Subject: Lifting station for palletised bulk bags

Hello,

We fill bulk bags under contract, on lines that our workshop builds and our fitters maintain at customers' plants. We need a station in the line that raises a loaded pallet, lets a second pallet run in or out below it, and sets the load down again. We will build 60 a year.

A load weighs up to 1,000 kg with its pallet. Bags are about 800 mm across and up to 610 mm high at the shoulder, with a gathered neck in the middle up to 850 mm. Pallets are plastic, 1,200 mm square and 145 mm high. Each side has a 30 mm stringer with two notches, 240 wide, 90 high and 720 between centres. Three bottom bars run from side to side.

Our conveyors carry pallets at 360 mm, end 2,350 mm apart, and push them straight through. We need 400 mm clear under the raised pallet, reached within 10 s, once a minute over two shifts. It must stay level within 10 mm across its width, and stay up if power or air fails.

The bay is 2.2 m wide, 2.7 m along the line and 2.7 m high. Empty mass: 1,200 kg at most, for our fork trucks. On top we want a flat seat of at least 400 by 400 mm for up to 40 kg of site equipment.

The plants are indoors and dusty, at 5 to 40 °C, with 400 V three-phase on 16 A and air at 6 bar. Light curtains guard both openings and a fence stands 850 mm off the other sides, but the station's own sides must still keep a body out. It needs a CE mark, with electrics to EN 60204-1.

Aim for a build cost of EUR 25,000. We cut, bend, machine, weld and paint metal, and regularly buy castings, forgings, mouldings, plating and catalogue drives.

Regards,
Head of Equipment

# The design

## What has to be lifted, and past what

The payload is 9.8 kN, or 2.45 kN on each of four notches. Two carriages, estimated at 112 kg each, bring the lift to (1,000 + 224) × 9.81 = 12.0 kN. The pallet's lane must stay open from end to end and clear underneath, so all machinery goes beside it or overhead.

## Keeping the lane free

| Choice | Option | At the brief's limits | Result |
|---|---|---|---|
| Lift | Scissor table | Its platform stays under the raised pallet, where the second one must go | Out |
| Lift | A motor on each side | Two brakes and inverters; one failed side tilts 1,000 kg | Out on cost and level |
| Lift | One overhead shaft, two chains | One drive; the shaft ties both sides together | Chosen |
| Grip | Forks from one end | 9.8 kN at 600 from the pallet's edge is 5.9 kN m, with a mast across the lane | Out |
| Grip | Fingers in the side notches | Load only 80 from the finger's pivot | Chosen |
| Drive | Above the shaft | Bearing top at 2,356 plus 292 of reducer is 2,648, with some 50 left under the 2,700 limit for a bridge and for lifting it out | Out |
| Drive | On top, beside the shaft | 12 kN of chain pull lies along the bearings' slots | Out |
| Drive | Under the right top beam | Chain pulls straight down onto the bearing's base | Chosen |

The price is headroom. The reducer's underside is at 1,718, so a bag's shoulder must pass below it.

## Frame

Four posts of 120 × 120 × 3 tube stand 1,450 apart across the lane and 1,580 along it. The cost aim rules out tooling at 60 a year, so the frame is sawn tube and laser-cut plate, welded in one piece.

The mass limit sets the walls one by one. The drive chain pulls 133 beside the right top beam's axis: 12.1 × 0.133 = 1.6 kN m of twist. That beam has a 6 wall. The left one has 3. The middle one carries only the equipment seat and has 2.

Two rests, 90 × 180 × 2.5, carry the pallet at 360. They are 2,298 long with their caps, which leaves 26 to each conveyor, less than a 40 bottom bar.

## Chains, shaft and motor

Each chain runs from the top of its carriage over the shaft, down through a window in the carriage beam, round a return sprocket, and up to a sprung rod below. If a descending carriage is held up, the spring gives and a sensor stops the drive.

The shaft's sprockets have 27 teeth on a 109.4 pitch radius. Ground 65 shafting turns in two pillow blocks. The right one carries (6.0 × 1,320 + 12.1 × 1,057 − 6.0 × 130) / 1,190 = 16.8 kN, against a catalogue static rating of about 40 kN. Bending of 6.0 × 130 = 780 N m and twist of 660 N m put 29 and 12 N/mm² in the shaft. Tripled for keyways and combined, that is 107, and C45 endures some 250.

| Axis | Needed | Available |
|---|---|---|
| Cross shaft | 1,320 N m | 14.6 × 76.4 × 0.96 × 1.8 × 0.97 = 1,870 N m |
| Reducer output | 1,320 / (1.8 × 0.97) = 756 N m | rated 1,550 N m |
| Brake, at the motor | 1,320 / (1.8 × 76.4) = 9.6 N m | 28 N m |
| Fingers, each side | 2 × 4 kg × 9.81 × 0.033 = 2.6 N m | 75 N m at 6 bar |

At 45 Hz the 2.2 kW motor lifts at 107 mm/s.

## Holding the pallet without air

Two fingers on each side are keyed to a rock shaft, which an air cylinder swings through 27°. Drawn back, they clear the pallet by 27. Swung in, they reach 82 under it. The load then presses their tails against solid brackets, so it holds the fingers in and the cylinder carries none of it.

## Guiding an offset load

The stringers lie 140 inboard of the chains: 4.9 × 0.14 = 0.69 kN m on each carriage. Two size 45 profile rails take it, with one long block each, so 0.34 kN m a block, where the maker allows about 2.7. The rail seats are milled on the welded frame in one setting, and the carriage pads likewise. Shims of 1 mm close the gap that lets the carriage in.

## Materials and processes

| Pieces | Material | Process |
|---|---|---|
| Posts, beams, rests, legs, ducts, guard frames | S235 tube | sawn, most drilled in jigs, chain windows milled, welded, painted |
| Feet, gussets, pads, stop plates | S235 plate | laser-cut, welded; carriage pads then milled |
| Hoods, tow arm, vane | S235 sheet | laser-cut, bent |
| Rail strips | S235 flat | sawn, tapped, milled after welding |
| Fingers, levers | S355 plate | laser-cut, bored, broached |
| Shaft brackets | S355 plate | laser-cut, tapped |
| Cross shaft | C45 | ground bar, sawn, keyways milled |
| Rock shafts, idler axles | C45 | turned; rock shafts' keyways milled |
| Chain anchors | 42CrMo4 | sawn, milled, tapped |

Bought: gearmotor, chains, sprockets, bearings, rails, buffers, cylinders, mesh, enclosure and all controls. All but the mesh, which is welded into its frames, are catalogue parts that fitters can replace on site.

## Lines to moving carriages

The right carriage has a cable chain. The left has a hanging loop of four lines, fed through a floor duct under the lane. The motor cable runs inside the rear right post. The cabinet stands behind that post, clear of the lane.

## Assembly and service

1. Weld the frame, mill the rail seats and paint.
2. Fit rails, buffers and return sprockets.
3. Finish each carriage on the bench, bring it in from the side, stand it on its buffers and screw it to the guides through holes in its legs.
4. Lower the built-up shaft into place and align it with jack screws.
5. Hang the gearmotor on four studs, thread the chains, level and tension.
6. Fit sensors, air, cabinet and guards.

The studs also tension the drive chain, and threaded rods the lift chains. The air valve can be padlocked open to exhaust.

## Check against the brief

The model that follows still lacks the fall arresters and wear strips called for below, and it can't be released without them.

| Target | Verdict |
|---|---|
| 1,000 kg | To be tested; chains, shaft and drive torque suffice by calculation, but the reducer's maker must confirm 12.1 kN across its output shaft |
| Pallet, 360 height, conveyors | Met; 26 gap at each end. At each side 26 is free to the finger bearings, with no side guides, so the conveyors must keep pallets in line |
| Bag | Met, even with the carriages at the top buffers: shoulder 1,677, drive 1,718, or 1,693 once lowered 25 for a worn chain; neck 1,917, beams 2,050 |
| 400 clear | Met; 525 of lift less 28 before pick-up is 497 |
| 10 s | 4.9 s at full speed; slowed last 105 to be tested |
| Once a minute, two shifts | Chain and rest wear to be tested |
| Level within 10 | Shaft twist gives 0.5; uneven loads to be tested |
| Power or air failure | Brake has 2.9 times the load and fingers lock; to be tested |
| Bay | Met; 1,995 × 2,401 × 2,391 over feet, rests, cabinet, key and chain |
| 1,200 kg empty | Estimated 870 to 1,000 without the arresters; to be weighed with them |
| Top seat | Met; 500 × 490. With 40 kg at its far edge, the plate sees 392 × 250 / (490 × 5² / 6) = 48 N/mm² of its 235, even without gussets |
| Supplies | Met; 2.4 kW, 10 A breaker, 6 bar |
| Dust, 5 to 40 °C | Sealed pillow blocks, IP54 cabinet; to be tested |
| Sides keep a body out | Met; the 50 mesh does, and ISO 13857 lets a body through slots over 180. The guards therefore hang 175 off the floor, as 205 would let one in under the right guard. The right guard's sleeves stand out 19 behind it, which leaves 156 + 19 = 175 beside the right posts; the left guard's 25 would leave 181 there. The foot gussets fill the corners where these two gaps meet. Under the left guard, the sill's edge, 110 below it and 25 behind, leaves √(110² + 25²) = 113 |
| CE, EN 60204-1 | To be assessed |
| EUR 25,000 | Not costed; to be added up, arresters included, before release. One drive, stock tube and catalogue parts serve it |
| 60 a year | Suits jigs and laser cutting, without tooling |

Weak spots, all still open:

- There is no fall arrester. One drive chain holds everything, at 106 / 12.1 = 8.8 times its load. Each carriage must get an arrester that grips when it drops too fast, whichever chain has broken; its size and the jolt to the frame have to be worked out, and it adds mass and cost.
- The mesh does not stop a hand, and the left hose clamp passes it at about 15, so the fence must stay. The buyer is still to be asked whether its gate stops the station.
- Pallets slide on painted rests, which will need touching up. Replaceable wear strips must be added, and the rests lowered by their thickness.

design.py (build123d, millimetres) builds the pieces and their assembly, and ends with product, the parts list, where each made piece names the folder of its shop programs. Its other words: bodies: what moves as one, the first standing still; joins: how the copies of a body hold; joints: a tree, each at 0 in the pose drawn; stops: copies that meet at the end of a range; loops: pins that close a linkage; couples: gears, screws, belts and cables; followers: pushed along until they touch; springs: their two ends; cables: drawn only; order: each copy with the way it comes from, and how far; show: about six seconds of the product at work; stands: false if it is held, hung or bolted down; mounted: what a wall, door or bench holds; carries: the load of its use; yearly: how many are made in a year; spec: the ratings, loads, sizes and flows of such a product; drives: what moves each axis; tools: tool points with their payload. Part 1 of 4:

FILE: design.py
"""Four-post pallet lifting station for bulk bags.

A brake gearmotor turns an overhead shaft. Two duplex chains from that shaft lift two carriages on
profile rails, and air-driven fingers on the carriages take the pallet by its side notches.
"""
import math
from collections import namedtuple
from functools import cache

from build123d import *


RIGHT, LEFT, BACK, FRONT, UP, DOWN = (1, 0, 0), (-1, 0, 0), (0, 1, 0), (0, -1, 0), (0, 0, 1), (0, 0, -1)
ON_BASE, BELOW = (Align.CENTER, Align.CENTER, Align.MIN), (Align.CENTER, Align.CENTER, Align.MAX)
PITCH = {4: 0.7, 5: 0.8, 6: 1, 8: 1.25, 10: 1.5, 12: 1.75, 16: 2, 20: 2.5}  # ISO 261, coarse
CLEAR = {4: 4.5, 5: 5.5, 6: 6.6, 8: 9, 10: 11, 12: 13.5, 16: 17.5, 20: 22}  # ISO 273, medium
SINK = 2.24  # ISO 10642: head to thread diameter
RIVET_NUT = {4: (6, 9), 6: (9, 13), 8: (11, 15)}  # small countersunk head: hole, length as set
LEAD_IN = 0.8  # chamfer on machined bores
VENT_D = 6  # lets the air out of a tube that is welded shut

# kind: "plain" and "tapped" go through a wall of that depth; "blind" is tapped to that depth
Drilling = namedtuple("Drilling", "at along d depth kind sink", defaults=("plain", 0))


def through_plate(spots, d, thickness, kind="plain", sink=0):
    return [Drilling((x, y, thickness / 2), DOWN, d, thickness, kind, sink) for x, y in spots]


def for_rivet_nut(at, along, d, wall):
    return Drilling(at, along, RIVET_NUT[d][0], wall, sink=RIVET_NUT[d][0] + 1)


def four(dx, dy):
    return [(i * dx / 2, j * dy / 2) for j in (-1, 1) for i in (-1, 1)]


# ---------------------------------------------------------------- sizes: frame
TUBE, WALL, CARRIAGE_WALL, LEG_WALL, CAP_T = 120, 3, 4, 5, 4  # walls and caps
HALF = TUBE / 2
POST_X, POST_Y, TOP_Z = 725, 790, 2170
BEAM_Z = TOP_Z - TUBE
INNER_X, OUTER_X, INNER_Y, OUTER_Y = POST_X - HALF, POST_X + HALF, POST_Y - HALF, POST_Y + HALF
FOOT_IN, FOOT_OUT, FOOT_L, FOOT_T, FOOT_R = 70, 180, 290, 12, 25
FOOT_HOLE_D, FOOT_HOLES = 18, [(150, 115), (150, -115), (-35, 115)]  # for M16 floor anchors
FOOT_GUSSET = (112, 175, 10)  # along the foot, up the post, thick
HEAD_L, HEAD_T, HEAD_WINDOW, HEAD_GUSSET = 240, 10, 100, (*FOOT_GUSSET[:2], 6)
GUSSET_NOSE = 12
POST_L, CROSS_BEAM_L, SPAN = BEAM_Z - HEAD_T - FOOT_T, 2 * (OUTER_X - CAP_T), 2 * INNER_Y
BEARING_X, MIDDLE_BEAM_X = 595, 220
DRIVE_WALL = 6  # the drive chain twists the right top beam between its pillow block and the gearmotor
MIDDLE_WALL = 2  # the middle beam carries only the top plate
TOP_PLATE, TOP_PLATE_AT = (500, 490, 5), (160, 225)
TOP_GUSSET, TOP_GUSSET_Y = (240, 100, 6), (40, 410)
SILL_H, SILL_Z = 40, 65
REST_W, REST_H, REST_WALL, REST_L, REST_X, REST_Z = 90, 180, 2.5, 2290, 487, 360
REST_ARM_T, REST_ARM_LAP = 8, 70  # lapped onto the post, so that its wall is loaded in its own plane
REST_ARM_L = INNER_X + REST_ARM_LAP - REST_X - REST_W / 2
FLOOR_DUCT, FLOOR_DUCT_W, FLOOR_DUCT_WALL, FLOOR_DUCT_L, FLOOR_DUCT_Y = 40, 60, 1.5, 1328, 690
SIDE_DUCT, SIDE_DUCT_WALL, SIDE_DUCT_L = 30, 1.5, 1665

# guards
GUARD_TUBE, GUARD_DEPTH, GUARD_WALL, GUARD_Z, GUARD_H, GUARD_L = 40, 25, 1.5, 175, 1870, 2 * OUTER_Y  # a body passes slots over 180 (ISO 13857)
MESH_PITCH, MESH_WIRE, MESH_OUT = 50, 4, 5
STANDOFF_W, STANDOFF_H, STANDOFF_WALL, STANDOFF_L, STANDOFF_Y, STANDOFF_Z = 40, 60, 3, 148, 820, (355, 1225, 1890)
STANDOFF_PLATE = (100, 150, 8)
GUARD_GAP = STANDOFF_L + STANDOFF_PLATE[2]
GUARD_SCREW_Y = OUTER_Y - GUARD_TUBE / 2
GUARD_SCREW_STEP, SLEEVE_BORE, SLEEVE_D, SLEEVE_L = 55, 11, 15, 52  # the screws clamp through sleeves, with 1.5 of play all round
GUARD_OFF = (19, 25)  # the sleeves stand out behind: at the right they leave 175 beside the posts, and at the left the carriage's legs pass with the ISO 13854 gap for a finger
GUARD_SCREW_Z = [z + k * GUARD_SCREW_STEP for z in STANDOFF_Z for k in (-1, 1)]
SIDE_DUCT_X, SIDE_DUCT_Z = OUTER_X + GUARD_GAP - STANDOFF_PLATE[2] / 2, STANDOFF_Z[0] - (STANDOFF_PLATE[1] + SIDE_DUCT) / 2

# guides: size 45 profile rail and long square block, ISO 12090-1
RAIL_W, RAIL_H, RAIL_L, RAIL_Z, RAIL_PITCH, RAIL_SCREWS, RAIL_GRIP = 45, 38, 990, 460, 105, 10, 21
RAIL_HOLE_Z = [RAIL_L / 2 + (k - (RAIL_SCREWS - 1) / 2) * RAIL_PITCH for k in range(RAIL_SCREWS)]
# the strips' seats and shoulders are milled in one setting of the welded frame, and the pads in one of the welded carriage
STRIP_W, STRIP_T, STRIP_BAR, STRIP_SHOULDER = 50, 15, 18, 4
STRIP_X = RAIL_W / 2 + STRIP_SHOULDER - STRIP_W / 2
BLOCK_W, BLOCK_H, BLOCK_L, BLOCK_GAP, BLOCK_END, BLOCK_HOLES, BLOCK_Z = 86, 70, 129, 9.5, 21, four(60, 80), 645
RETURN_CAP_SCREWS = [(-33, 35), (33, 35)]
BLOCK_PLATE, BLOCK_PAD, PAD_BLANK_T, PAD_WINDOW, PAD_HOLES = (120, 270, 15), (110, 230, 18), 20, (70, 140), four(68, 190)
ACCESS_D = 22  # the pad screws and their key go in through the far wall of the leg
PAD_SHIM_T = 1  # closes the gap that the carriage needs to go in between its adapter plates

# carriage
CARRIAGE_Y = INNER_Y - STRIP_T - BLOCK_H - BLOCK_PLATE[2] - PAD_SHIM_T - BLOCK_PAD[2]
CARRIAGE_TOP, LEG_Z = 955, 115
CARRIAGE_Z, CARRIAGE_BEAM_L = CARRIAGE_TOP - HALF, 2 * (CARRIAGE_Y - CAP_T)
LEG_Y, LEG_FACE, LEG_L = CARRIAGE_Y - HALF, CARRIAGE_Y - TUBE, CARRIAGE_TOP - TUBE - LEG_Z - CAP_T
LEG_GUSSET = (200, 260, 5)
TOWER_L, TOWER_CAP_T, TOWER_CHEEK_T = 130, 15, 4
TOWER_REACH = HALF + TOWER_L + TOWER_CAP_T
TOWER_PLATE_W, TOWER_PLATE_T = 400, 5
WINDOW, WINDOW_R = (88, 44), 8  # for the chain's return run

# travel and end stops
LIFT_LOW, LIFT_HIGH, LIFT_SLOW, LIFT_WORK = -30, 590, 420, 525
LOW_BUFFER_D, LOW_BUFFER_H = 40, LEG_Z + LIFT_LOW - SILL_Z
HIGH_BUFFER, HIGH_BUFFER_H, HIGH_BUFFER_Y = 100, 50, 130
STOP_Z = CARRIAGE_TOP + LIFT_HIGH + HIGH_BUFFER_H
STOP_W, STOP_L, STOP_T, STOP_NOSE, STOP_SLOPE, STOP_SHEET = 104, 180, 12, 30, 35, 4
STOP_RUN = STOP_L - 2 * STOP_SHEET
STOP_RISE = STOP_NOSE + STOP_RUN * math.tan(math.radians(STOP_SLOPE))

# chain and sprockets: ISO 606 16B-2
LINK, ROLLER_D, PIN_D, PIN_L, ROW, PLATE_H = 25.4, 15.88, 8.28, 68, 31.88, 21
INNER_WIDTH, INNER_PLATE, OUTER_PLATE, TOOTH_W = 17.02, 4.15, 3.1, 15.8
TEETH, MOTOR_TEETH = 27, 15
WHEEL_R, MOTOR_WHEEL_R = (LINK / 2 / math.sin(math.pi / n) for n in (TEETH, MOTOR_TEETH))
WHEEL_W, HUB_D, HUB_END, HUB_SCREW_Z = ROW + TOOTH_W, 110, 66, 35
MOTOR_HUB_D, MOTOR_HUB_END = 80, 52
LIFT_LINKS, ANCHOR_LINKS, RETURN_LINKS, DRIVE_LINKS = 157, 39, 81, 56
UPPER_LINKS, LOWER_LINKS = 22, 4

# pillow blocks: the housing with its slots and crown, the insert's outer ring, its inner ring with the reach to each side, and the grease nipple's slant
Pillow = namedtuple("Pillow", "bore height length width base bolts slot crown neck insert_d insert_w ring_d ring_short ring_long screw screw_z nipple")
UCP213 = Pillow(65, 76.2, 265, 70, 27, 203, (30, 25), 74, 50, 120, 32, 82, 25.4, 39.7, 10, -31, 0)
SY30 = Pillow(30, 42.9, 152, 40, 16.5, 117.5, (23.5, 14), 39, 25, 62, 18, 39.7, 15.9, 22.2, 6, -17, 45)  # ISO 3228

# cross shaft
SHAFT_D, DRIVE_X = UCP213.bore, 462
SHAFT_L = round(2 * POST_X + WHEEL_W)
PAD_W, PAD_T, PAD_FRONT, PAD_BACK = 100, 25, 160, 280  # lengths from the shaft
LUG, JACK_Z, FRONT_JACK_L, REAR_JACK_L = (120, 55, 20), 38, 45, 200
SHAFT_Y, SHAFT_Z = -WHEEL_R, TOP_Z + PAD_T + UCP213.height
SHAFT_KEY, SHAFT_KEY_DEPTH, KEY_SHIFT = (18, 11, 70), 7, 21  # DIN 6885 A
SHAFT_KEY_Z = (POST_X - KEY_SHIFT, KEY_SHIFT - POST_X, DRIVE_X - KEY_SHIFT)
END_WASHER_D, END_WASHER_T, END_SCREWS = 80, 8, [(0, -16), (0, 16)]

# return sprockets on 6205 bearings
IDLER_Z = SHAFT_Z - RETURN_LINKS * LINK
IDLER_PLATE_X, IDLER_PLATE_L, IDLER_PLATE_R, IDLER_PLATE_T = 762, 240, 40, 20
BALL_BORE, BALL_D, BALL_W, BALL_RING_D, SPACER_D, SPACER_BORE, SPACER_L = 25, 52, 15, 33.6, 31, 25.2, 18
BALL_PRESS = 0.02  # N7: the outer rings turn
AXLE_HEX, AXLE_HEX_L, AXLE_STUD, AXLE_THREAD, AXLE_RELIEF_D, AXLE_RELIEF_L = 32, 10, 16, 20, 13, 3  # screwed in with thread lock
AXLE_SHOULDER = IDLER_PLATE_X - POST_X - SPACER_L / 2 - BALL_W
AXLE_STACK = AXLE_SHOULDER + 2 * BALL_W + SPACER_L
AXLE_END = AXLE_STACK - 0.5
AXLE_WASHER_D, AXLE_WASHER_T = 32, 4

# chain anchors
ANCHOR, ANCHOR_PIN, ANCHOR_SLOT, ANCHOR_SLOT_L, ANCHOR_EDGE, ANCHOR_THREAD = (57, 40, 110), 11, 7, 23, 4, 55
# each has a rod of its own: the upper one levels the carriage, the lower one tightens the chain; together they take up 140, or 3.5 %
ANCHOR_ROD_L, TENSION_ROD_L, ROD_ENGAGED, TENSION_NUT_H = 200, 310, 45, 24

# the lower rod hangs on a spring of 17 N/mm, set to 200 N. If the carriage is held up on its way down, the spring gives,
# the jam sensor loses the upper cup after 7, and the drive has stopped 10 further on, with under 750 N in the chain
SPRING_D, SPRING_WIRE, SPRING_COILS, SPRING_FREE, SPRING_L, SPRING_TRAVEL = 70, 6, 3, 88, 76, 32
CUP_D, CUP_T, CUP_SPIGOT_D, CUP_SPIGOT_L, CUP_STEM_D, CUP_BORE = 76, 8, 56, 6, 32, 20.5
CUP_STEM_L = (SPRING_L - SPRING_TRAVEL) / 2
SPRING_Z = CARRIAGE_Z - HALF - TOWER_L + CUP_T
JAM_Z, JAM_GAP, JAM_PLUG = SPRING_Z + SPRING_L + CUP_T - 2, 3, 46

# size 77 helical-bevel gearmotor under the right top beam
GEAR_X, GEAR_W, GEAR_H, GEAR_R, GEAR_FOOT, GEAR_FLANGE, GEAR_OFFSET = 593, 180, 180, 112, 27, 202, 31
GEAR_FOOT_L, GEAR_FOOT_Y, GEAR_BOLTS = 270, 30, four(140, 230)
GEAR_SHAFT_D, GEAR_KEY, GEAR_KEY_DEPTH, GEAR_KEY_SHIFT = 50, (14, 9, 70), 5.5, 13
GEAR_SHAFT_END = GEAR_X - DRIVE_X + MOTOR_HUB_END - 1
GEAR_SHAFT_HOLES = [Drilling((x, y, GEAR_SHAFT_END), DOWN, 8, 16) for x, y in END_SCREWS]
MOTOR_D, MOTOR_L, MOTOR_BOX_Y, MOTOR_BOX = 196, 400, 300, 120
# it hangs between nuts on four studs: 17 up to join the drive chain, and 25 down, a pair of links, to tighten it
MOTOR_PLATE_T, MOTOR_PLATE_WINDOW, MOTOR_STUD, MOTOR_STUD_L, DRIVE_CENTRES = 15, (80, 160), 16, 115, 441.5
GEAR_Z = SHAFT_Z - DRIVE_CENTRES

# fingers
# the rock shaft lies between the lift chain and the pallet's lane: its pillow blocks pass a pallet on the rests with 26 clear
ROCK_X, ROCK_Z, ROCK_D, ROCK_BORE, ROCK_PLAY, SWING = 665, 190, 35, SY30.bore, 0.05, 27
FINGER_Y, FINGER_T, FINGER_LAND, FINGER_TAIL, STOP_FACE = 360, 25, 232, -78, SY30.height
FINGER_OUTLINE = [(STOP_FACE, FINGER_TAIL), (STOP_FACE, -40), (12, FINGER_LAND), (-113, FINGER_LAND), (-147, 213), (-147, 205),
                  (-123, 205), (-34, 197), (-34, -12), (20, FINGER_TAIL)]  # its underside clears a pallet's bottom bar, 22 high
END_PLAY, HOUSING_Y = 0.5, FINGER_Y + FINGER_T / 2 + SY30.ring_long
LEVER_Y, LEVER_L, LEVER_T, LEVER_HUB_R, LEVER_EYE_R, CLEVIS_PIN_D, CLEVIS_W = 445, 90, 15, 32, 16, 16, 32
LEVER_EYE = (LEVER_L * math.cos(math.radians(SWING / 2)), LEVER_L * math.sin(math.radians(SWING / 2)))
ROCK_SHOULDER, ROCK_SHORT, ROCK_LONG = FINGER_Y - FINGER_T / 2, 418, 462
ROCK_KEY, ROCK_KEY_DEPTH, HUB_KEY_DEPTH = (8, 7, 22), 4, 3.3  # DIN 6885 A
ROCK_KEY_Z = (FINGER_Y, -FINGER_Y, -LEVER_Y)
BRACKET_T, BRACKET_H, BRACKET_NOSE, BRACKET_WINDOW = 20, 167, 30, (28, 84)

# ISO 15552 cylinder, bore 50, with rear eye MP4 and rod clevis
BORE, STROKE, BARREL, PISTON_ROD_D, EYE_D, EYE_W, EYE_REACH = 50, 50, 65, 20, 12, 32, 27
BARREL_L, CYLINDER_OUT = 106 + STROKE, 234 + 2 * STROKE
PORTS, PORT_OUT = (EYE_REACH + 15, EYE_REACH + BARREL_L - 15), 45
CYLINDER_X, CLEVIS_Z = ROCK_X + LEVER_EYE[0], ROCK_Z - LEVER_EYE[1]
CYLINDER_Z = CLEVIS_Z + CYLINDER_OUT
STUD_D, STUD_SPIGOT, STUD_PLAY = 28, 12, 0.05
STUD_COLLAR = LEG_FACE - LEVER_Y - EYE_W / 2 - END_PLAY
STUD_GROOVE, STUD_GROOVE_D, STUD_GROOVE_W = STUD_COLLAR + EYE_W + 2 * END_PLAY, 9, 1.15  # DIN 6799
STUD_L = STUD_GROOVE + 4

# height sensors and overtravel switches on the front right post
SENSOR_RAIL, SENSOR_RAIL_Z, SENSOR_RAIL_FIX = (45, 12, 850), 75, (280, 540, 900)
TAB_T, TAB_BACK, TAB_SCREW, TAB_SLOT = 6, 20, 11, 22
SENSOR_X, SENSOR_D, SENSOR_GAP, SENSOR_TAB = 815, 18, 5, (130, 48)
VANE_Z, VANE_H, VANE_T, VANE_Y, VANE_SCREWS, VANE_CAM = 215, 30, 5, -776, (10, 35), 38
VANE_LINE = [(-5, -VANE_T / 2), (72, -VANE_T / 2), (72, VANE_Y + CARRIAGE_Y), (122, VANE_Y + CARRIAGE_Y),
             (122, VANE_Y + CARRIAGE_Y + VANE_CAM)]  # the switches' rollers run along the edges of its last leg
# coming down, the vane reaches the lowest sensor at lift 0; going up, it reaches the second where the lift slows, and leaves the third at the working height
SENSOR_Z = [VANE_Z - VANE_H / 2, VANE_Z + VANE_H / 2 + LIFT_SLOW, VANE_Z - VANE_H / 2 + LIFT_WORK]
TAB_Y = -OUTER_Y - SENSOR_RAIL[1] - TAB_T
SWITCH_X, SWITCH, SWITCH_L, SWITCH_TAB, SWITCH_SCREWS = 855, 40, 100, (125, 48), [(-95, 15), (-35, -15)]  # EN 50041, 30 x 60
SWITCH_ROLLER_R, SWITCH_ARM, SWITCH_ANGLE, SWITCH_TRIP, SWITCH_TRAVEL = 9, 140, 35, 20, 40  # the free lever's slope; it opens after 20 degrees
TRIP_LOW, TRIP_HIGH = -15, 565  # the lift at which the switches open
SWITCH_Y, ROLLER_OFF = TAB_Y - SWITCH / 2, VANE_H / 2 + SWITCH_ROLLER_R
SWITCH_Z = [VANE_Z + trip + k * round(ROLLER_OFF + SWITCH_ARM * math.sin(math.radians(SWITCH_ANGLE - SWITCH_TRIP)))
            for k, trip in ((-1, TRIP_LOW), (1, TRIP_HIGH))]
SWITCH_TURNED = (SWITCH_ANGLE - math.degrees(math.asin((VANE_Z - ROLLER_OFF - SWITCH_Z[0]) / SWITCH_ARM)), 0)  # at lift 0
SLACK_SENSOR, SLACK_SCREWS = (30, 52, 14), [(-10, 15), (10, 15)]  # sees the chain once it hangs 5 low
PHOTOCELL, PHOTOCELL_Y, PHOTOCELL_Z, PHOTOCELL_SCREWS = (50, 50, 18), 560, 320, [(-18, -18), (18, 18)]
STOP_BOX, STOP_BOX_Y, STOP_BOX_Z, STOP_BOX_SCREWS = (56, 64, 60), -762, 1080, [(-16, -41), (16, 41)]  # beside the infeed

# cable chain at the rear right post
TRAY, TRAY_Y, TRAY_Z = (140, 1060, 6), 780, 970  # its lower half carries the lines from the cabinet
TRAY_X = OUTER_X + TRAY[0] / 2
CARRIER_W, CARRIER_H, CARRIER_R, CARRIER_LINK, CARRIER_LINKS, CARRIER_X, CARRIER_TOP, CARRIER_BEND_Z = 110, 40, 125, 62.5, 18, 857, 1440, 780
CARRIER_FIXED_Y = TRAY_Y - CARRIER_H / 2
CARRIER_MOVING_Y = CARRIER_FIXED_Y - 2 * CARRIER_R
CARRIER_SCREWS, CARRIER_END_SCREWS, CARRIER_FLANGE = [(-38, 25), (38, 25)], [(-30, 32), (30, 32)], 15
ARM_T, ARM_W, ARM_L, ARM_H, ARM_Y, ARM_Z, ARM_SCREWS, ARM_SCREW_Z = 5, 120, 132, 75, 525, 925, (-35, 35), 875
VALVE, VALVE_Z, VALVE_SCREWS = (90, 100, 40), 930, [(-38, -30), (38, 30)]
AIR_X, REGULATOR, REGULATOR_Z, REGULATOR_SCREWS = 870, 40, 1390, [(-14, 0), (14, 0)]
DUMP, DUMP_Z, DUMP_SCREWS = (50, 60, 40), 1100, [(-18, -22), (18, 22)]

# the left carriage's loop of hoses hangs from a clamp on the rear left post to one on the leg, clear of carriage and mesh
LANE, LOOP_LINES, LOOP_OFF, LOOP_BEND_Z = 7, 4, 15, 380
SADDLE, SADDLE_Y, SADDLE_Z, SADDLE_SCREWS = (50, 14, 21), (762, LEG_Y), (760, 450), (-20, 20)

# control cabinet behind the rear right post, clear of the pallet's lane and of a drill on the floor anchors;
# its places are seen from the cover, about its middle
CABINET, CABINET_X, CABINET_Z, CABINET_SHEET, COVER_T = (400, 500, 200), 890, 530, 1.5, 2
CABINET_ARM_X, BAR_W, BAR_T, BAR_L, BAR_X, BAR_Y = 755, STANDOFF_H, 12, 240, 850, OUTER_Y + STANDOFF_L
CABINET_Y = BAR_Y + BAR_T
CABINET_FIX_X, CABINET_FIX_Z = (CABINET_ARM_X, 955), (400, 740)
COVER_SCREWS, RIM, GASKET_T, GASKET_SQUEEZED = four(376, 476), 21, 2, 1.7
RIM_DEPTH = CABINET[2] - GASKET_SQUEEZED
PANEL, PANEL_UP, PANEL_STUD, PANEL_SCREWS = (350, 410, 3), 20, 12, four(320, 386)
PANEL_FACE = CABINET_SHEET + PANEL_STUD + PANEL[2]
INVERTER, INVERTER_AT, INVERTER_SCREWS = (90, 180, 150), (125, 50), [(0, -98), (0, 98)]  # with 100 free above and below
# lowering gives 1 kW for 5 s in every 12 at the most, a mean of 420 W; the resistor is outside, on the back wall
RESISTOR, RESISTOR_AT, RESISTOR_SCREWS, RESISTOR_GLAND = (90, 400, 100), (-155, 20), [(0, -208), (0, 208)], (-185, -222)
HAT_L, HAT_W, HAT_H, HAT_X, HAT_Y, HAT_SCREWS = 230, 35, 7.5, -60, (145, 10, -115), (-100, 100)  # EN 60715 TH35
CONTACTOR, TERMINALS = (45, 58, 73), (HAT_L, 50, 65)
MODULES = {  # width, height, depth; place on the panel
    "Power supply-1": ((40, 120, 110), (35, HAT_Y[0])), "PLC-1": ((125, 100, 75), (-55, HAT_Y[0])),
    "Safety relay-1": ((45, 100, 115), (-150, HAT_Y[0])), "Circuit breaker-1": ((54, 85, 70), (28, HAT_Y[1])),
    "Mains contactor-1": (CONTACTOR, (-35, HAT_Y[1])), "Brake contactor-1": (CONTACTOR, (-92, HAT_Y[1])),
    "Brake contactor-2": (CONTACTOR, (-150, HAT_Y[1])), "Terminal strip-1": (TERMINALS, (HAT_X, HAT_Y[2]))}
STOP_BUTTON_AT, ISOLATOR_AT, PANEL_HOLE, BUTTON_DEPTH = (-115, 130), (-20, 130), 22.3, 45  # IEC 60947-5-1 mounting hole
KEY_AT, *BUTTONS_AT = [(-155 + 40 * k, 30) for k in range(4)]  # line, hand or override; reset, up and down
CONTROLS_AT = [STOP_BUTTON_AT, ISOLATOR_AT, KEY_AT, *BUTTONS_AT]
FAN_AT, OUTLET_AT, GRILLE, GRILLE_CUTOUT, FAN_DEPTH, OUTLET_DEPTH = (-70, -150), (90, 150), 148, 125, 55, 16
GLAND_X, GLAND_DEPTH, GLAND_L = [45 - 20 * k for k in range(4)] + [-72 - 20 * k for k in range(6)], 55, 20
MOTOR_GLAND_X, MOTOR_GLAND_DEPTH, INLET_X = (164, 130), 110, 110
SOCKET, SOCKET_X, SOCKET_DEPTH, SOCKET_CUTOUT, SOCKET_STUB, SOCKET_SCREWS = (80, 43, 4), -60, 115, (48, 35), 15, four(70, 32)  # size 6 B
ENTRY_X, ENTRY_HOLE, DUCT_LANES = CABINET_X - SIDE_DUCT_X, 27, [(-8, 0), (-4, 7), (4, 7), (8, 0), (4, -7), (-4, -7)]
BOX_EARTH, COVER_EARTH = (0, -222), (120, -195)
BOX_NUTS = ([Drilling((RESISTOR_AT[0] + x, RESISTOR_AT[1] + y, 0), UP, 4, 11) for x, y in RESISTOR_SCREWS]
            + [Drilling((SOCKET_X + x, -CABINET[1] / 2, SOCKET_DEPTH + y), BACK, 4, 11) for x, y in SOCKET_SCREWS])
EARTH_X = CABINET_X - BOX_EARTH[0]
GROMMET_HOLE, GROMMET_BORE, GROMMET_Z = 25, 18, (900, 1890)
GROMMET_X = [CABINET_X - POST_X - x for x in MOTOR_GLAND_X]

# the load
PAYLOAD = 1000  # kg, with the pallet; the largest bag is 800 across and 950 high, or, under the drive, 1000 across and 660 high
PALLET, PALLET_H, PALLET_Y, PALLET_BAR, NOTCH_H = 1200, 145, -200, 40, 90
BAG_R, BAG_H, BAG_Y, NECK_R, NECK_H, PLEATS, BAG_CLOTH = 403, 610, -300, 52, 815, 14, 2

# ---------------------------------------------------------------- sizes: drilled holes, in each piece's own frame
BEAM_VENT, MIDDLE_BEAM_VENT = ([Drilling((0, -HALF, 300), BACK, VENT_D, wall)] for wall in (WALL, MIDDLE_WALL))
DRIVE_BEAM_HOLES, LONG_BEAM_HOLES = (
    [Drilling((0, HALF, INNER_Y + SHAFT_Y + j * UCP213.bolts / 2), FRONT, CLEAR[20] + 2, wall) for j in (-1, 1)] for wall in (DRIVE_WALL, WALL))
FRONT_LEFT_POST_HOLES, REAR_GUARD_HOLES = (
    [for_rivet_nut((-HALF, j * (GUARD_SCREW_Y - POST_Y), z - FOOT_T), RIGHT, 8, WALL) for z in GUARD_SCREW_Z] for j in (-1, 1))
REAR_LEFT_POST_HOLES = REAR_GUARD_HOLES + [for_rivet_nut((-HALF, SADDLE_Y[0] - POST_Y + y, SADDLE_Z[0] - FOOT_T), RIGHT, 4, WALL) for y in SADDLE_SCREWS]
FRONT_RIGHT_POST_HOLES = ([for_rivet_nut((0, -HALF, z - FOOT_T), BACK, 6, WALL) for z in SENSOR_RAIL_FIX]
                          + [for_rivet_nut((HALF, STOP_BOX_Y + POST_Y + y, STOP_BOX_Z + z - FOOT_T), LEFT, 4, WALL) for y, z in STOP_BOX_SCREWS])
REAR_RIGHT_POST_HOLES = [Drilling((x, j * HALF, z - FOOT_T), (0, -j, 0), GROMMET_HOLE, WALL) for j, z in zip((1, -1), GROMMET_Z) for x in GROMMET_X]
SILL_HOLES = ([for_rivet_nut((0, SILL_H / 2, INNER_Y + j * LEG_Y), FRONT, 8, WALL) for j in (-1, 1)]
              + [for_rivet_nut((x, SILL_H / 2, INNER_Y + SHAFT_Y + y), FRONT, 4, WALL) for x, y in SLACK_SCREWS])
REST_HOLES = [for_rivet_nut((REST_W / 2, PHOTOCELL_Z - REST_Z + REST_H / 2 + y, REST_L / 2 + PHOTOCELL_Y - x), LEFT, 4, REST_WALL)
              for x, y in PHOTOCELL_SCREWS]
STANDOFF_HOLES = [Drilling((0, -STANDOFF_H / 2, STANDOFF_L / 2), BACK, VENT_D, STANDOFF_WALL)]
STANDOFF_PLATE_HOLES = through_plate([((STANDOFF_PLATE[0] - GUARD_TUBE) / 2, k * GUARD_SCREW_STEP) for k in (-1, 1)], 8, STANDOFF_PLATE[2], "tapped")
STILE_HOLES = [Drilling((0, GUARD_DEPTH / 2, z - GUARD_Z), FRONT, SLEEVE_D, GUARD_DEPTH) for z in GUARD_SCREW_Z]
STRIP_HOLES = [Drilling((0, STRIP_BAR, z), FRONT, 12, STRIP_BAR, "tapped") for z in RAIL_HOLE_Z]
STOP_PLATE_HOLES = through_plate([(0, HIGH_BUFFER_Y - STOP_L / 2)], 12, STOP_T, "tapped")
BEARING_PAD_HOLES = through_plate([(0, j * UCP213.bolts / 2) for j in (-1, 1)], 20, PAD_T, "tapped")
LUG_HOLES = through_plate([(0, JACK_Z - LUG[1] / 2)], 12, LUG[2], "tapped")
MOTOR_PLATE_HOLES = through_plate(GEAR_BOLTS, MOTOR_STUD, MOTOR_PLATE_T, "tapped")
IDLER_PLATE_HOLES = through_plate([(0, 0)], AXLE_STUD, IDLER_PLATE_T, "tapped")
SHAFT_HOLES = [Drilling((x, y, k * SHAFT_L / 2), (0, 0, -k), 8, 16, "blind") for k in (1, -1) for x, y in END_SCREWS]
END_WASHER_HOLES = through_plate(END_SCREWS, CLEAR[8], END_WASHER_T, sink=8 * SINK)
AXLE_HOLE = Drilling((0, 0, AXLE_END), DOWN, 8, 16, "blind")
ANCHOR_HOLES = [Drilling((0, 0, ANCHOR_PIN - ANCHOR[2]), UP, 20, ANCHOR_THREAD, "blind"), Drilling((ANCHOR[0] / 2, 0, 0), LEFT, 8.4, ANCHOR[0])]
CARRIAGE_BEAM_HOLES = ([Drilling((0, k * HALF, CARRIAGE_BEAM_L / 2), (0, -k, 0), 25, CARRIAGE_WALL) for k in (1, -1)]
                       + [for_rivet_nut((-HALF, ARM_SCREW_Z - CARRIAGE_Z, CARRIAGE_BEAM_L / 2 + ARM_Y + y), RIGHT, 6, CARRIAGE_WALL) for y in ARM_SCREWS])
WINDOW_Z = [CARRIAGE_BEAM_L / 2 + k * 2 * WHEEL_R for k in (-1, 1)]
PAD_SCREW_HOLES = [Drilling((x, j * HALF, BLOCK_Z + z - LEG_Z - CAP_T), (0, -j, 0), d, LEG_WALL) for j, d in ((1, CLEAR[12]), (-1, ACCESS_D)) for x, z in PAD_HOLES]
CYLINDER_LEG_HOLES = PAD_SCREW_HOLES + [Drilling((CYLINDER_X - POST_X, -HALF, CYLINDER_Z - LEG_Z - CAP_T), BACK, STUD_SPIGOT + 0.2, LEG_WALL)]
VANE_LEG_HOLES = (PAD_SCREW_HOLES + [Drilling((-x, HALF, VANE_Z - LEG_Z - CAP_T), FRONT, 5, LEG_WALL, "tapped") for x in VANE_SCREWS]
                  + [Drilling((-HALF, y, SADDLE_Z[1] - LEG_Z - CAP_T), RIGHT, 4, LEG_WALL, "tapped") for y in SADDLE_SCREWS])
VANE_HOLES = [Drilling((x, 0, 0), FRONT, CLEAR[5], VANE_T) for x in VANE_SCREWS]
RAIL_BLOCK_HOLES = ([Drilling((x, BLOCK_H, z), FRONT, 12, 18) for x, z in BLOCK_HOLES]
                    + [Drilling((x, y, k * BLOCK_L / 2), (0, 0, -k), 4, 12) for k in (-1, 1) for x, y in RETURN_CAP_SCREWS])
BLOCK_PAD_HOLES = through_plate(PAD_HOLES, CLEAR[12], PAD_BLANK_T)
BLOCK_PLATE_HOLES = through_plate(BLOCK_HOLES, CLEAR[12], BLOCK_PLATE[2], sink=12 * SINK) + through_plate(PAD_HOLES, 12, BLOCK_PLATE[2], "tapped")
BRACKET_HOLES = through_plate([(LEG_FACE - HOUSING_Y, k * SY30.bolts / 2) for k in (-1, 1)], 12, BRACKET_T, "tapped")
LEVER_HOLES = [Drilling((0, LEVER_HUB_R + 0.5, 0), FRONT, 8, LEVER_HUB_R - ROCK_BORE / 2 + 1.5, "tapped")]
SENSOR_RAIL_HOLES = (
    [Drilling((0, -SENSOR_RAIL[1] / 2, z - SENSOR_RAIL_Z), BACK, CLEAR[6], SENSOR_RAIL[1], sink=6 * SINK) for z in SENSOR_RAIL_FIX]
    + [Drilling((i * TAB_SCREW, -SENSOR_RAIL[1] / 2, z - SENSOR_RAIL_Z), BACK, 6, SENSOR_RAIL[1], "tapped") for z in SENSOR_Z + SWITCH_Z for i in (-1, 1)])
SWITCH_TAB_HOLES = through_plate([(SWITCH_X - POST_X + x, y) for x, y in SWITCH_SCREWS], 5, TAB_T, "tapped")
AIR_UNITS = ((TRAY_X, VALVE_Z, VALVE_SCREWS), (AIR_X, REGULATOR_Z, REGULATOR_SCREWS), (AIR_X, DUMP_Z, DUMP_SCREWS))
TRAY_HOLES = (through_plate([(CARRIER_X - TRAY_X + x, CARRIER_TOP - TRAY_Z + z) for x, z in CARRIER_SCREWS], 6, TRAY[2], "tapped")
              + through_plate([(at - TRAY_X - x, z - TRAY_Z + y) for at, z, spots in AIR_UNITS for x, y in spots], 5, TRAY[2], "tapped"))
ARM_LINE = [(ARM_L, -ARM_T / 2), (ARM_T / 2, -ARM_T / 2), (ARM_T / 2, -ARM_H)]
ARM_HOLES = ([Drilling((0, ARM_SCREW_Z - ARM_Z, y), RIGHT, CLEAR[6], ARM_T) for y in ARM_SCREWS]
             + [Drilling((CARRIER_X - OUTER_X + x, 0, ARM_Y - CARRIER_MOVING_Y - y), FRONT, CLEAR[6], ARM_T) for x, y in CARRIER_END_SCREWS])
HOOD_LIFT = STOP_SHEET / 2 / math.cos(math.radians(STOP_SLOPE))
HOOD_LINE = [(x, STOP_RISE + HOOD_LIFT - x * math.tan(math.radians(STOP_SLOPE))) for x in (1.5, STOP_RUN + STOP_SHEET / 2)] + [(STOP_RUN + STOP_SHEET / 2, 0)]
CABINET_BAR_HOLES = through_plate([(x - BAR_X, 0) for x in CABINET_FIX_X], 8, BAR_T, "tapped") + through_plate([(EARTH_X - BAR_X, 0)], 6, BAR_T, "tapped")
DEVICE_SPOTS = [(INVERTER_AT[0] + x, INVERTER_AT[1] + y) for x, y in INVERTER_SCREWS]
HAT_SPOTS = [(HAT_X + x, y) for y in HAT_Y for x in HAT_SCREWS]
PANEL_HOLES = through_plate([(x, y - PANEL_UP) for x, y in DEVICE_SPOTS + HAT_SPOTS], 4, PANEL[2], "tapped")


# ---------------------------------------------------------------- features that many pieces share
def place(origin, z=UP, x=None):
    return Plane(origin, x_dir=x, z_dir=z).location


def facing(origin, way):
    """Own z along a level direction, own y up."""
    return place(origin, way, Vector(UP).cross(Vector(way)))


def standing(origin, way):
    """Own x along a level direction, own y up."""
    return place(origin, Vector(way).cross(Vector(UP)), way)


def tap_drill_depth(hole):
    return hole.depth + 3 * PITCH[hole.d]


def drill(holes):
    """Cuts holes into the part that is being built."""
    for hole in holes:
        with Locations(place(hole.at, hole.along)):
            Cylinder(hole.d / 2, hole.depth, align=ON_BASE, mode=Mode.SUBTRACT)
            if hole.sink:
                Cone(hole.sink / 2, hole.d / 2, (hole.sink - hole.d) / 2, align=ON_BASE, mode=Mode.SUBTRACT)
            if hole.kind == "blind":
                Cylinder((hole.d - PITCH[hole.d]) / 2, tap_drill_depth(hole), align=ON_BASE, mode=Mode.SUBTRACT)


def tube(width, height, wall, length, holes=(), mitred=False):
    """EN 10219 hollow section along z from 0; mitres shorten its +x side."""
    with BuildPart() as part:
        with BuildSketch():
            RectangleRounded(width, height, 2 * wall)
            RectangleRounded(width - 2 * wall, height - 2 * wall, wall, mode=Mode.SUBTRACT)
        extrude(amount=length)
        if mitred:
            split(bisect_by=Plane((0, 0, width / 2), z_dir=(-1, 0, 1)))
            split(bisect_by=Plane((0, 0, length - width / 2), z_dir=(-1, 0, -1)))
        drill(holes)
    return part.part


def plate(width, height, thickness, holes=(), corner=3):
    with BuildPart() as part:
        with BuildSketch():
            RectangleRounded(width, height, corner)
        extrude(amount=thickness / 2, both=True)
        drill(holes)
    return part.part


def windowed(width, height, thickness, window, holes=(), corner=3):
    with BuildPart() as part:
        with BuildSketch():
            RectangleRounded(width, height, corner)
            RectangleRounded(*window, 10, mode=Mode.SUBTRACT)
        extrude(amount=thickness / 2, both=True)
        drill(holes)
    return part.part


def gusset(along, up, thickness):
    """Its root corner is snipped to clear the weld underneath."""
    with BuildPart() as part:
        with BuildSketch():
            Polygon((GUSSET_NOSE, 0), (along, 0), (along, GUSSET_NOSE), (GUSSET_NOSE, up), (0, up), (0, GUSSET_NOSE), align=None)
        extrude(amount=thickness / 2, both=True)
    return part.part


def folded(line, thickness, width, holes=()):
    """Sheet bent along its middle line, with an inside radius of one thickness."""
    with BuildPart() as part:
        with BuildLine() as middle:
            FilletPolyline(*line, radius=1.5 * thickness)
        with BuildSketch(Plane(line[0], x_dir=UP, z_dir=Vector(line[1]) - Vector(line[0]))):
            Rectangle(width, thickness)
        sweep(path=middle.wire())
        drill(holes)
    return part.part


def turned(profile, holes=()):
    """profile: (radius, z) all round."""
    with BuildPart() as part:
        with BuildSketch(Plane.XZ):
            Polygon(*profile, align=None)
        revolve(axis=Axis.Z)
        drill(holes)
    return part.part


def key_seats(diameter, key, depth, places):
    """Cuts closed keyways into the +x side of the shaft that is being built."""
    with BuildSketch(Plane.YZ.offset(diameter / 2 - depth)) as seats:
        with Locations([(0, z) for z in places]):
            SlotOverall(key[2], key[0], rotation=90)
    extrude(seats.sketch, amount=2 * depth, mode=Mode.SUBTRACT)


def lead_ins(bore, thickness):
    """Chamfers both ends of the bore at the origin of the plate that is being built."""
    drill([Drilling((0, 0, k * thickness / 2), (0, 0, -k), bore, LEAD_IN, sink=bore + 2 * LEAD_IN) for k in (-1, 1)])


def keyed_bore(diameter, key_width, key_depth):
    """Cuts a bore with its keyway toward +x into the sketch that is being built."""
    Circle(diameter / 2, mode=Mode.SUBTRACT)
    Rectangle(diameter / 2 + key_depth, key_width, align=(Align.MIN, Align.CENTER), mode=Mode.SUBTRACT)


# ---------------------------------------------------------------- frame
def make_front_right_post():
    return tube(TUBE, TUBE, WALL, POST_L, FRONT_RIGHT_POST_HOLES)


def make_rear_right_post():
    return tube(TUBE, TUBE, WALL, POST_L, REAR_RIGHT_POST_HOLES)


def make_rear_left_post():
    return tube(TUBE, TUBE, WALL, POST_L, REAR_LEFT_POST_HOLES)


def make_front_left_post():
    return tube(TUBE, TUBE, WALL, POST_L, FRONT_LEFT_POST_HOLES)


def make_foot_plate():
    with BuildPart() as part:
        with BuildSketch():
            with Locations(((FOOT_OUT - FOOT_IN) / 2, 0)):
                RectangleRounded(FOOT_OUT + FOOT_IN, FOOT_L, FOOT_R)
            with Locations(FOOT_HOLES):
                Circle(FOOT_HOLE_D / 2, mode=Mode.SUBTRACT)
        extrude(amount=FOOT_T / 2, both=True)
    return part.part


def make_foot_gusset():
    return gusset(*FOOT_GUSSET)


def make_head_plate():
    """Lies on a post, and reaches along x under the cross beam."""
    with BuildPart() as part:
        with BuildSketch():
            with Locations((HEAD_L / 2 - HALF, 0)):
                RectangleRounded(HEAD_L, TUBE, 2 * WALL)
            RectangleRounded(HEAD_WINDOW, HEAD_WINDOW, 10, mode=Mode.SUBTRACT)
        extrude(amount=HEAD_T / 2, both=True)
    return part.part


def make_head_gusset():
    return gusset(*HEAD_GUSSET)


def make_cross_beam():
    return tube(TUBE, TUBE, WALL, CROSS_BEAM_L, BEAM_VENT)


def make_drive_beam():
    return tube(TUBE, TUBE, DRIVE_WALL, SPAN, DRIVE_BEAM_HOLES)


def make_long_beam():
    return tube(TUBE, TUBE, WALL, SPAN, LONG_BEAM_HOLES)


def make_middle_beam():
    return tube(TUBE, TUBE, MIDDLE_WALL, SPAN, MIDDLE_BEAM_VENT)


def make_tube_cap():
    return plate(TUBE, TUBE, CAP_T, corner=2 * WALL)


def make_top_plate():
    return plate(*TOP_PLATE, corner=10)


def make_top_gusset():
    return gusset(*TOP_GUSSET)


def make_sill():
    return tube(TUBE, SILL_H, WALL, SPAN, SILL_HOLES)


def make_pallet_rest():
    return tube(REST_W, REST_H, REST_WALL, REST_L, REST_HOLES)


def make_rest_cap():
    return plate(REST_W, REST_H, CAP_T, corner=2 * REST_WALL)


def make_rest_arm():
    return plate(REST_ARM_L, REST_H - 4 * REST_WALL, REST_ARM_T)


def make_floor_duct():
    return tube(FLOOR_DUCT, FLOOR_DUCT_W, FLOOR_DUCT_WALL, FLOOR_DUCT_L, mitred=True)


def make_side_duct():
    return tube(SIDE_DUCT, SIDE_DUCT, SIDE_DUCT_WALL, SIDE_DUCT_L)


def make_rail_strip():
    """Its back lies on y = 0; the rail is pushed against the shoulder on +x."""
    with BuildPart() as part:
        with BuildSketch():
            with Locations((STRIP_X + STRIP_W / 2, 0)):
                Rectangle(STRIP_W, STRIP_T, align=(Align.MAX, Align.MIN))
                Rectangle(STRIP_SHOULDER, STRIP_BAR, align=(Align.MAX, Align.MIN))
        extrude(amount=RAIL_L)
        drill(STRIP_HOLES)
    return part.part


def make_stop_plate():
    return plate(STOP_W, STOP_L, STOP_T, STOP_PLATE_HOLES)


def make_stop_cheek():
    with BuildPart() as part:
        with BuildSketch() as outline:
            Polygon((0, 0), (STOP_RUN, 0), (STOP_RUN, STOP_NOSE), (0, STOP_RISE), align=None)
            fillet(outline.vertices().sort_by_distance((STOP_RUN, STOP_NOSE))[0], STOP_SHEET + 1)
        extrude(amount=STOP_SHEET / 2, both=True)
    return part.part


def make_stop_hood():
    return folded(HOOD_LINE, STOP_SHEET, STOP_W)


def make_bearing_pad():
    with BuildPart() as part:
        with BuildSketch():
            with Locations((0, (PAD_BACK - PAD_FRONT) / 2)):
                RectangleRounded(PAD_W, PAD_FRONT + PAD_BACK, 3)
        extrude(amount=PAD_T / 2, both=True)
        drill(BEARING_PAD_HOLES)
    return part.part


def make_jack_lug():
    return plate(*LUG, LUG_HOLES)


def make_motor_plate():
    return windowed(GEAR_W, GEAR_FOOT_L, MOTOR_PLATE_T, MOTOR_PLATE_WINDOW, MOTOR_PLATE_HOLES, corner=8)


def make_idler_plate():
    low = SILL_Z - IDLER_Z
    with BuildPart() as part:
        with BuildSketch() as outline:
            Polygon((-IDLER_PLATE_L / 2, low), (IDLER_PLATE_L / 2, low), (IDLER_PLATE_L / 2, low + 30), (IDLER_PLATE_R, IDLER_PLATE_R),
                    (-IDLER_PLATE_R, IDLER_PLATE_R), (-IDLER_PLATE_L / 2, low + 30), align=None)
            fillet(outline.vertices().group_by(Axis.Y)[-1], 25)
        extrude(amount=IDLER_PLATE_T / 2, both=True)
        drill(IDLER_PLATE_HOLES)
    return part.part


def make_chain_tray():
    return plate(*TRAY, TRAY_HOLES)


def make_cabinet_bar():
    return plate(BAR_L, BAR_W, BAR_T, CABINET_BAR_HOLES)


# ---------------------------------------------------------------- guards
def make_guard_arm():
    return tube(STANDOFF_W, STANDOFF_H, STANDOFF_WALL, STANDOFF_L, STANDOFF_HOLES)


def make_guard_plate():
    return plate(*STANDOFF_PLATE, STANDOFF_PLATE_HOLES)


def make_guard_stile():
    return tube(GUARD_TUBE, GUARD_DEPTH, GUARD_WALL, GUARD_H, STILE_HOLES, mitred=True)


def make_guard_bar():
    return tube(GUARD_TUBE, GUARD_DEPTH, GUARD_WALL, GUARD_L, mitred=True)


def make_guard_sleeve():
    return make_ring(SLEEVE_BORE, SLEEVE_D, SLEEVE_L)


def make_guard_mesh():
    """Two layers of wires, welded at their crossings."""
    width, height = GUARD_L - 2 * GUARD_TUBE, GUARD_H - 2 * GUARD_TUBE
    with BuildPart() as upright:
        with BuildSketch(Plane.XZ):
            with Locations((0, MESH_WIRE / 2)), GridLocations(MESH_PITCH, 0, int(width // MESH_PITCH), 1):
                Circle(MESH_WIRE / 2)
        extrude(amount=height / 2, both=True)
    with BuildPart() as level:
        with BuildSketch(Plane.YZ):
            with Locations((0, -MESH_WIRE / 2)), GridLocations(MESH_PITCH, 0, int(height // MESH_PITCH), 1):
                Circle(MESH_WIRE / 2)
        extrude(amount=width / 2, both=True)
    return Compound([*upright.solids(), *level.solids()])


# ---------------------------------------------------------------- carriage
def make_carriage_beam():
    with BuildPart() as part:
        add(tube(TUBE, TUBE, CARRIAGE_WALL, CARRIAGE_BEAM_L, CARRIAGE_BEAM_HOLES))
        with BuildSketch(Plane.XZ):
            with Locations([(0, z) for z in WINDOW_Z]):
                RectangleRounded(*WINDOW, WINDOW_R)
        extrude(amount=TUBE, both=True, mode=Mode.SUBTRACT)
    return part.part


def make_cylinder_leg():
    return tube(TUBE, TUBE, LEG_WALL, LEG_L, CYLINDER_LEG_HOLES)


def make_vane_leg():
    return tube(TUBE, TUBE, LEG_WALL, LEG_L, VANE_LEG_HOLES)


def make_leg_gusset():
    return gusset(*LEG_GUSSET)


def make_tower_cheek():
    return plate(TUBE, TOWER_L, TOWER_CHEEK_T)


def make_sensor_cheek():
    return plate(TUBE, TOWER_L, TOWER_CHEEK_T, through_plate([(0, JAM_Z - CARRIAGE_Z + HALF + TOWER_L / 2)], SENSOR_D + 0.5, TOWER_CHEEK_T))


def make_tower_cap():
    return plate(TUBE, TUBE, TOWER_CAP_T, through_plate([(0, 0)], CLEAR[20], TOWER_CAP_T), corner=2 * WALL)


def make_tower_plate():
    with BuildPart() as part:
        with BuildSketch():
            half = [(HALF, -TOWER_REACH), (TOWER_PLATE_W / 2, -HALF), (TOWER_PLATE_W / 2, HALF), (HALF, TOWER_REACH)]
            Polygon(*half, *[(-x, -y) for x, y in half], align=None)
        extrude(amount=TOWER_PLATE_T / 2, both=True)
    return part.part


def make_pad_blank():
    return windowed(*BLOCK_PAD[:2], PAD_BLANK_T, PAD_WINDOW, BLOCK_PAD_HOLES)


def make_leg_pad():
    """Its +z face is milled."""
    with BuildPart() as part:
        add(make_pad_blank())
        split(bisect_by=Plane.XY.offset(BLOCK_PAD[2] - PAD_BLANK_T / 2), keep=Keep.BOTTOM)
    return part.part


def make_pad_shim():
    return windowed(*BLOCK_PAD[:2], PAD_SHIM_T, PAD_WINDOW, through_plate(PAD_HOLES, CLEAR[12], PAD_SHIM_T))


def make_adapter_plate():
    return plate(*BLOCK_PLATE, BLOCK_PLATE_HOLES)


def make_chain_anchor():
    """Takes the place of an inner link; its origin is the pin of the connecting link."""
    with BuildPart() as part:
        with BuildSketch(Plane.XY.offset(ANCHOR_PIN)):
            Rectangle(*ANCHOR[:2])
        extrude(amount=-ANCHOR[2])
        chamfer(part.edges().filter_by(Axis.Z), ANCHOR_EDGE)
        with Locations((0, 0, ANCHOR_PIN)):
            Box(ANCHOR_SLOT, ANCHOR[1], ANCHOR_SLOT_L, align=BELOW, mode=Mode.SUBTRACT)
        drill(ANCHOR_HOLES)
    return part.part


def make_spring_cup():
    """The spring stands on z = 0; the stems of two cups meet before it is solid."""
    bore, stem, spigot = CUP_BORE / 2, CUP_STEM_D / 2, CUP_SPIGOT_D / 2
    return turned([(bore, -CUP_T), (CUP_D / 2 - 1, -CUP_T), (CUP_D / 2, 1 - CUP_T), (CUP_D / 2, 0), (spigot, 0), (spigot, CUP_SPIGOT_L - 1), (spigot - 1, CUP_SPIGOT_L),
                   (stem, CUP_SPIGOT_L), (stem, CUP_STEM_L - 1), (stem - 1, CUP_STEM_L), (bore, CUP_STEM_L)])


def make_tension_spring():
    return make_ring(SPRING_D - 2 * SPRING_WIRE, SPRING_D, SPRING_L)


def make_vane():
    return folded(VANE_LINE, VANE_T, VANE_H, VANE_HOLES)


def make_tow_arm():
    return folded(ARM_LINE, ARM_T, ARM_W, ARM_HOLES)

# ---------------------------------------------------------------- fingers
def make_finger():
    """Drawn as it stands under the pallet: the load presses its tail against the bracket's nose, with or without air."""
    with BuildPart() as part:
        with BuildSketch() as outline:
            Polygon(*FINGER_OUTLINE, align=None)
            for corner, radius in zip(FINGER_OUTLINE, (5, 100, 30, 20, 4, 4, 30, 15, 40, 10)):
                fillet(outline.vertices().sort_by_distance(corner)[0], radius)
            keyed_bore(ROCK_BORE, ROCK_KEY[0], HUB_KEY_DEPTH)
        extrude(amount=FINGER_T / 2, both=True)
        lead_ins(ROCK_BORE, FINGER_T)
    return part.part


def make_lever():
    lean = math.degrees(math.asin((LEVER_HUB_R - LEVER_EYE_R) / LEVER_L))
    along, upper, lower = (Vector(1, 0).rotate(Axis.Z, SWING / 2 + angle) for angle in (0, 90 - lean, lean - 90))
    eye = Vector(LEVER_EYE)
    with BuildPart() as part:
        with BuildSketch():
            with BuildLine():
                hub = ThreePointArc(upper * LEVER_HUB_R, -along * LEVER_HUB_R, lower * LEVER_HUB_R)
                tip = ThreePointArc(eye + lower * LEVER_EYE_R, eye + along * LEVER_EYE_R, eye + upper * LEVER_EYE_R)
                Line(hub @ 1, tip @ 0)
                Line(tip @ 1, hub @ 0)
            make_face()
            keyed_bore(ROCK_BORE, ROCK_KEY[0], HUB_KEY_DEPTH)
            with Locations(LEVER_EYE):
                Circle(CLEVIS_PIN_D / 2, mode=Mode.SUBTRACT)
        extrude(amount=LEVER_T / 2, both=True)
        lead_ins(ROCK_BORE, LEVER_T)
        drill(LEVER_HOLES)
    return part.part


def journal(end):
    """One end of the rock shaft, from its tip to the bar: (radius, distance from the middle)."""
    seat = (ROCK_BORE - ROCK_PLAY) / 2
    return [(seat - 1, end), (seat, end - 1), (seat, ROCK_SHOULDER), (ROCK_D / 2, ROCK_SHOULDER)]


def make_rock_shaft():
    with BuildPart() as part:
        add(turned([(0, -ROCK_LONG), *[(r, -z) for r, z in journal(ROCK_LONG)], *journal(ROCK_SHORT)[::-1], (0, ROCK_SHORT)]))
        key_seats(ROCK_BORE, ROCK_KEY, ROCK_KEY_DEPTH, ROCK_KEY_Z)
    return part.part


def make_shaft_bracket():
    """Stands out from a leg; x is measured from the leg, y from the rock shaft."""
    seat, nose, high = LEG_FACE - HOUSING_Y + SY30.width / 2, LEG_FACE - FINGER_Y + FINGER_T / 2 + 5, BRACKET_H / 2
    with BuildPart() as part:
        with BuildSketch() as outline:
            Polygon((0, -high), (nose, -high), (nose, BRACKET_NOSE - high), (seat, BRACKET_NOSE - high), (seat, high), (0, high), align=None)
            fillet(outline.vertices().filter_by(lambda corner: corner.X > 0), 3)
            with Locations((LEG_FACE - LEVER_Y, 0)):
                RectangleRounded(*BRACKET_WINDOW, 6, mode=Mode.SUBTRACT)
        extrude(amount=BRACKET_T / 2, both=True)
        drill(BRACKET_HOLES)
    return part.part


def make_cylinder_pin():
    pin, groove = (EYE_D - STUD_PLAY) / 2, STUD_GROOVE_D / 2
    return turned([(0, -LEG_WALL), (STUD_SPIGOT / 2 - 0.5, -LEG_WALL), (STUD_SPIGOT / 2, 0.5 - LEG_WALL), (STUD_SPIGOT / 2, 0), (STUD_D / 2, 0),
                   (STUD_D / 2, STUD_COLLAR), (pin, STUD_COLLAR), (pin, STUD_GROOVE), (groove, STUD_GROOVE), (groove, STUD_GROOVE + STUD_GROOVE_W),
                   (pin, STUD_GROOVE + STUD_GROOVE_W), (pin, STUD_L - 0.5), (pin - 0.5, STUD_L), (0, STUD_L)])


def make_cylinder_barrel():
    """Hangs from its eye, which lies along y; its flow controls and reed switches face -y."""
    with BuildPart() as part:
        with BuildSketch(Plane.XY.offset(-EYE_REACH)):
            RectangleRounded(BARREL - 4, BARREL - 4, 12)
        extrude(amount=-BARREL_L)
        with BuildSketch(*[Plane.XY.offset(-z) for z in PORTS]):
            RectangleRounded(BARREL, BARREL, 6)
        extrude(amount=15, both=True)
        Box(26, EYE_W, EYE_REACH, align=BELOW)
        Cylinder(13, EYE_W, rotation=(90, 0, 0))
        Cylinder(EYE_D / 2, EYE_W, rotation=(90, 0, 0), mode=Mode.SUBTRACT)
        with Locations([(0, 3 - PORT_OUT, -z) for z in PORTS]):
            Box(20, 20, 16)
        with Locations([(12, -BARREL / 2, -z) for z in (PORTS[0] + 35, PORTS[1] - 35)]):
            Box(8, 8, 26)
        with Locations((0, 0, 15 - PORTS[1])):
            Cylinder(BORE / 2, STROKE + 30, align=ON_BASE, mode=Mode.SUBTRACT)
            Cylinder(PISTON_ROD_D / 2 + 0.03, 30, align=BELOW, mode=Mode.SUBTRACT)
    return part.part


def make_piston_rod():
    """Run out, with its clevis pin's hole at the origin."""
    with BuildPart() as part:
        with Locations((0, 0, -19)):
            Box(CLEVIS_W, CLEVIS_W, 83, align=ON_BASE)
            chamfer(part.edges().group_by(Axis.Z)[0].filter_by(Axis.Y), 8)
            Box(CLEVIS_W, CLEVIS_W / 2, 51, align=ON_BASE, mode=Mode.SUBTRACT)
        Cylinder(CLEVIS_PIN_D / 2, CLEVIS_W, rotation=(90, 0, 0), mode=Mode.SUBTRACT)
        with BuildSketch(Plane.XY.offset(64)):
            RegularPolygon(12, 6, major_radius=False)
        extrude(amount=8)
        piston = CYLINDER_OUT + 15 - PORTS[1]
        with Locations((0, 0, piston)):
            Cylinder(PISTON_ROD_D / 2, piston - 64, align=BELOW)
            Cylinder(BORE / 2 - 0.03, 30, align=ON_BASE)
    return part.part


def make_clevis_pin():
    pin, end = CLEVIS_PIN_D / 2 - 0.03, CLEVIS_W + 0.3
    return turned([(0, -3), (10, -3), (10, 0), (pin, 0), (pin, end), (6, end), (6, end + 1.35), (pin, end + 1.35), (pin, end + 4), (pin - 1, end + 5), (0, end + 5)])


# ---------------------------------------------------------------- lift drive
def make_cross_shaft():
    with BuildPart() as part:
        Cylinder(SHAFT_D / 2, SHAFT_L)  # ground shafting, h6
        key_seats(SHAFT_D, SHAFT_KEY, SHAFT_KEY_DEPTH, SHAFT_KEY_Z)
        drill(SHAFT_HOLES)
    return part.part


def make_end_washer():
    with BuildPart() as part:
        Cylinder(END_WASHER_D / 2, END_WASHER_T)
        drill(END_WASHER_HOLES)
    return part.part


def make_idler_axle():
    stud = AXLE_STUD / 2
    with BuildPart() as part:
        add(turned([(0, -AXLE_THREAD), (stud - 1, -AXLE_THREAD), (stud, 1 - AXLE_THREAD), (stud, -AXLE_RELIEF_L), (AXLE_RELIEF_D / 2, -AXLE_RELIEF_L),
                    (AXLE_RELIEF_D / 2, 0), (SPACER_D / 2, 0), (SPACER_D / 2, AXLE_SHOULDER), (BALL_BORE / 2, AXLE_SHOULDER),
                    (BALL_BORE / 2, AXLE_END - 1), (BALL_BORE / 2 - 1, AXLE_END), (0, AXLE_END)], [AXLE_HOLE]))
        with BuildSketch():
            RegularPolygon(AXLE_HEX / 2, 6, major_radius=False)
        extrude(amount=AXLE_HEX_L)
    return part.part


def make_ring(bore, outside, thickness):
    with BuildPart() as part:
        with BuildSketch():
            Circle(outside / 2)
            Circle(bore / 2, mode=Mode.SUBTRACT)
        extrude(amount=thickness)
    return part.part


def make_idler_spacer():
    return make_ring(SPACER_BORE, SPACER_D, SPACER_L)
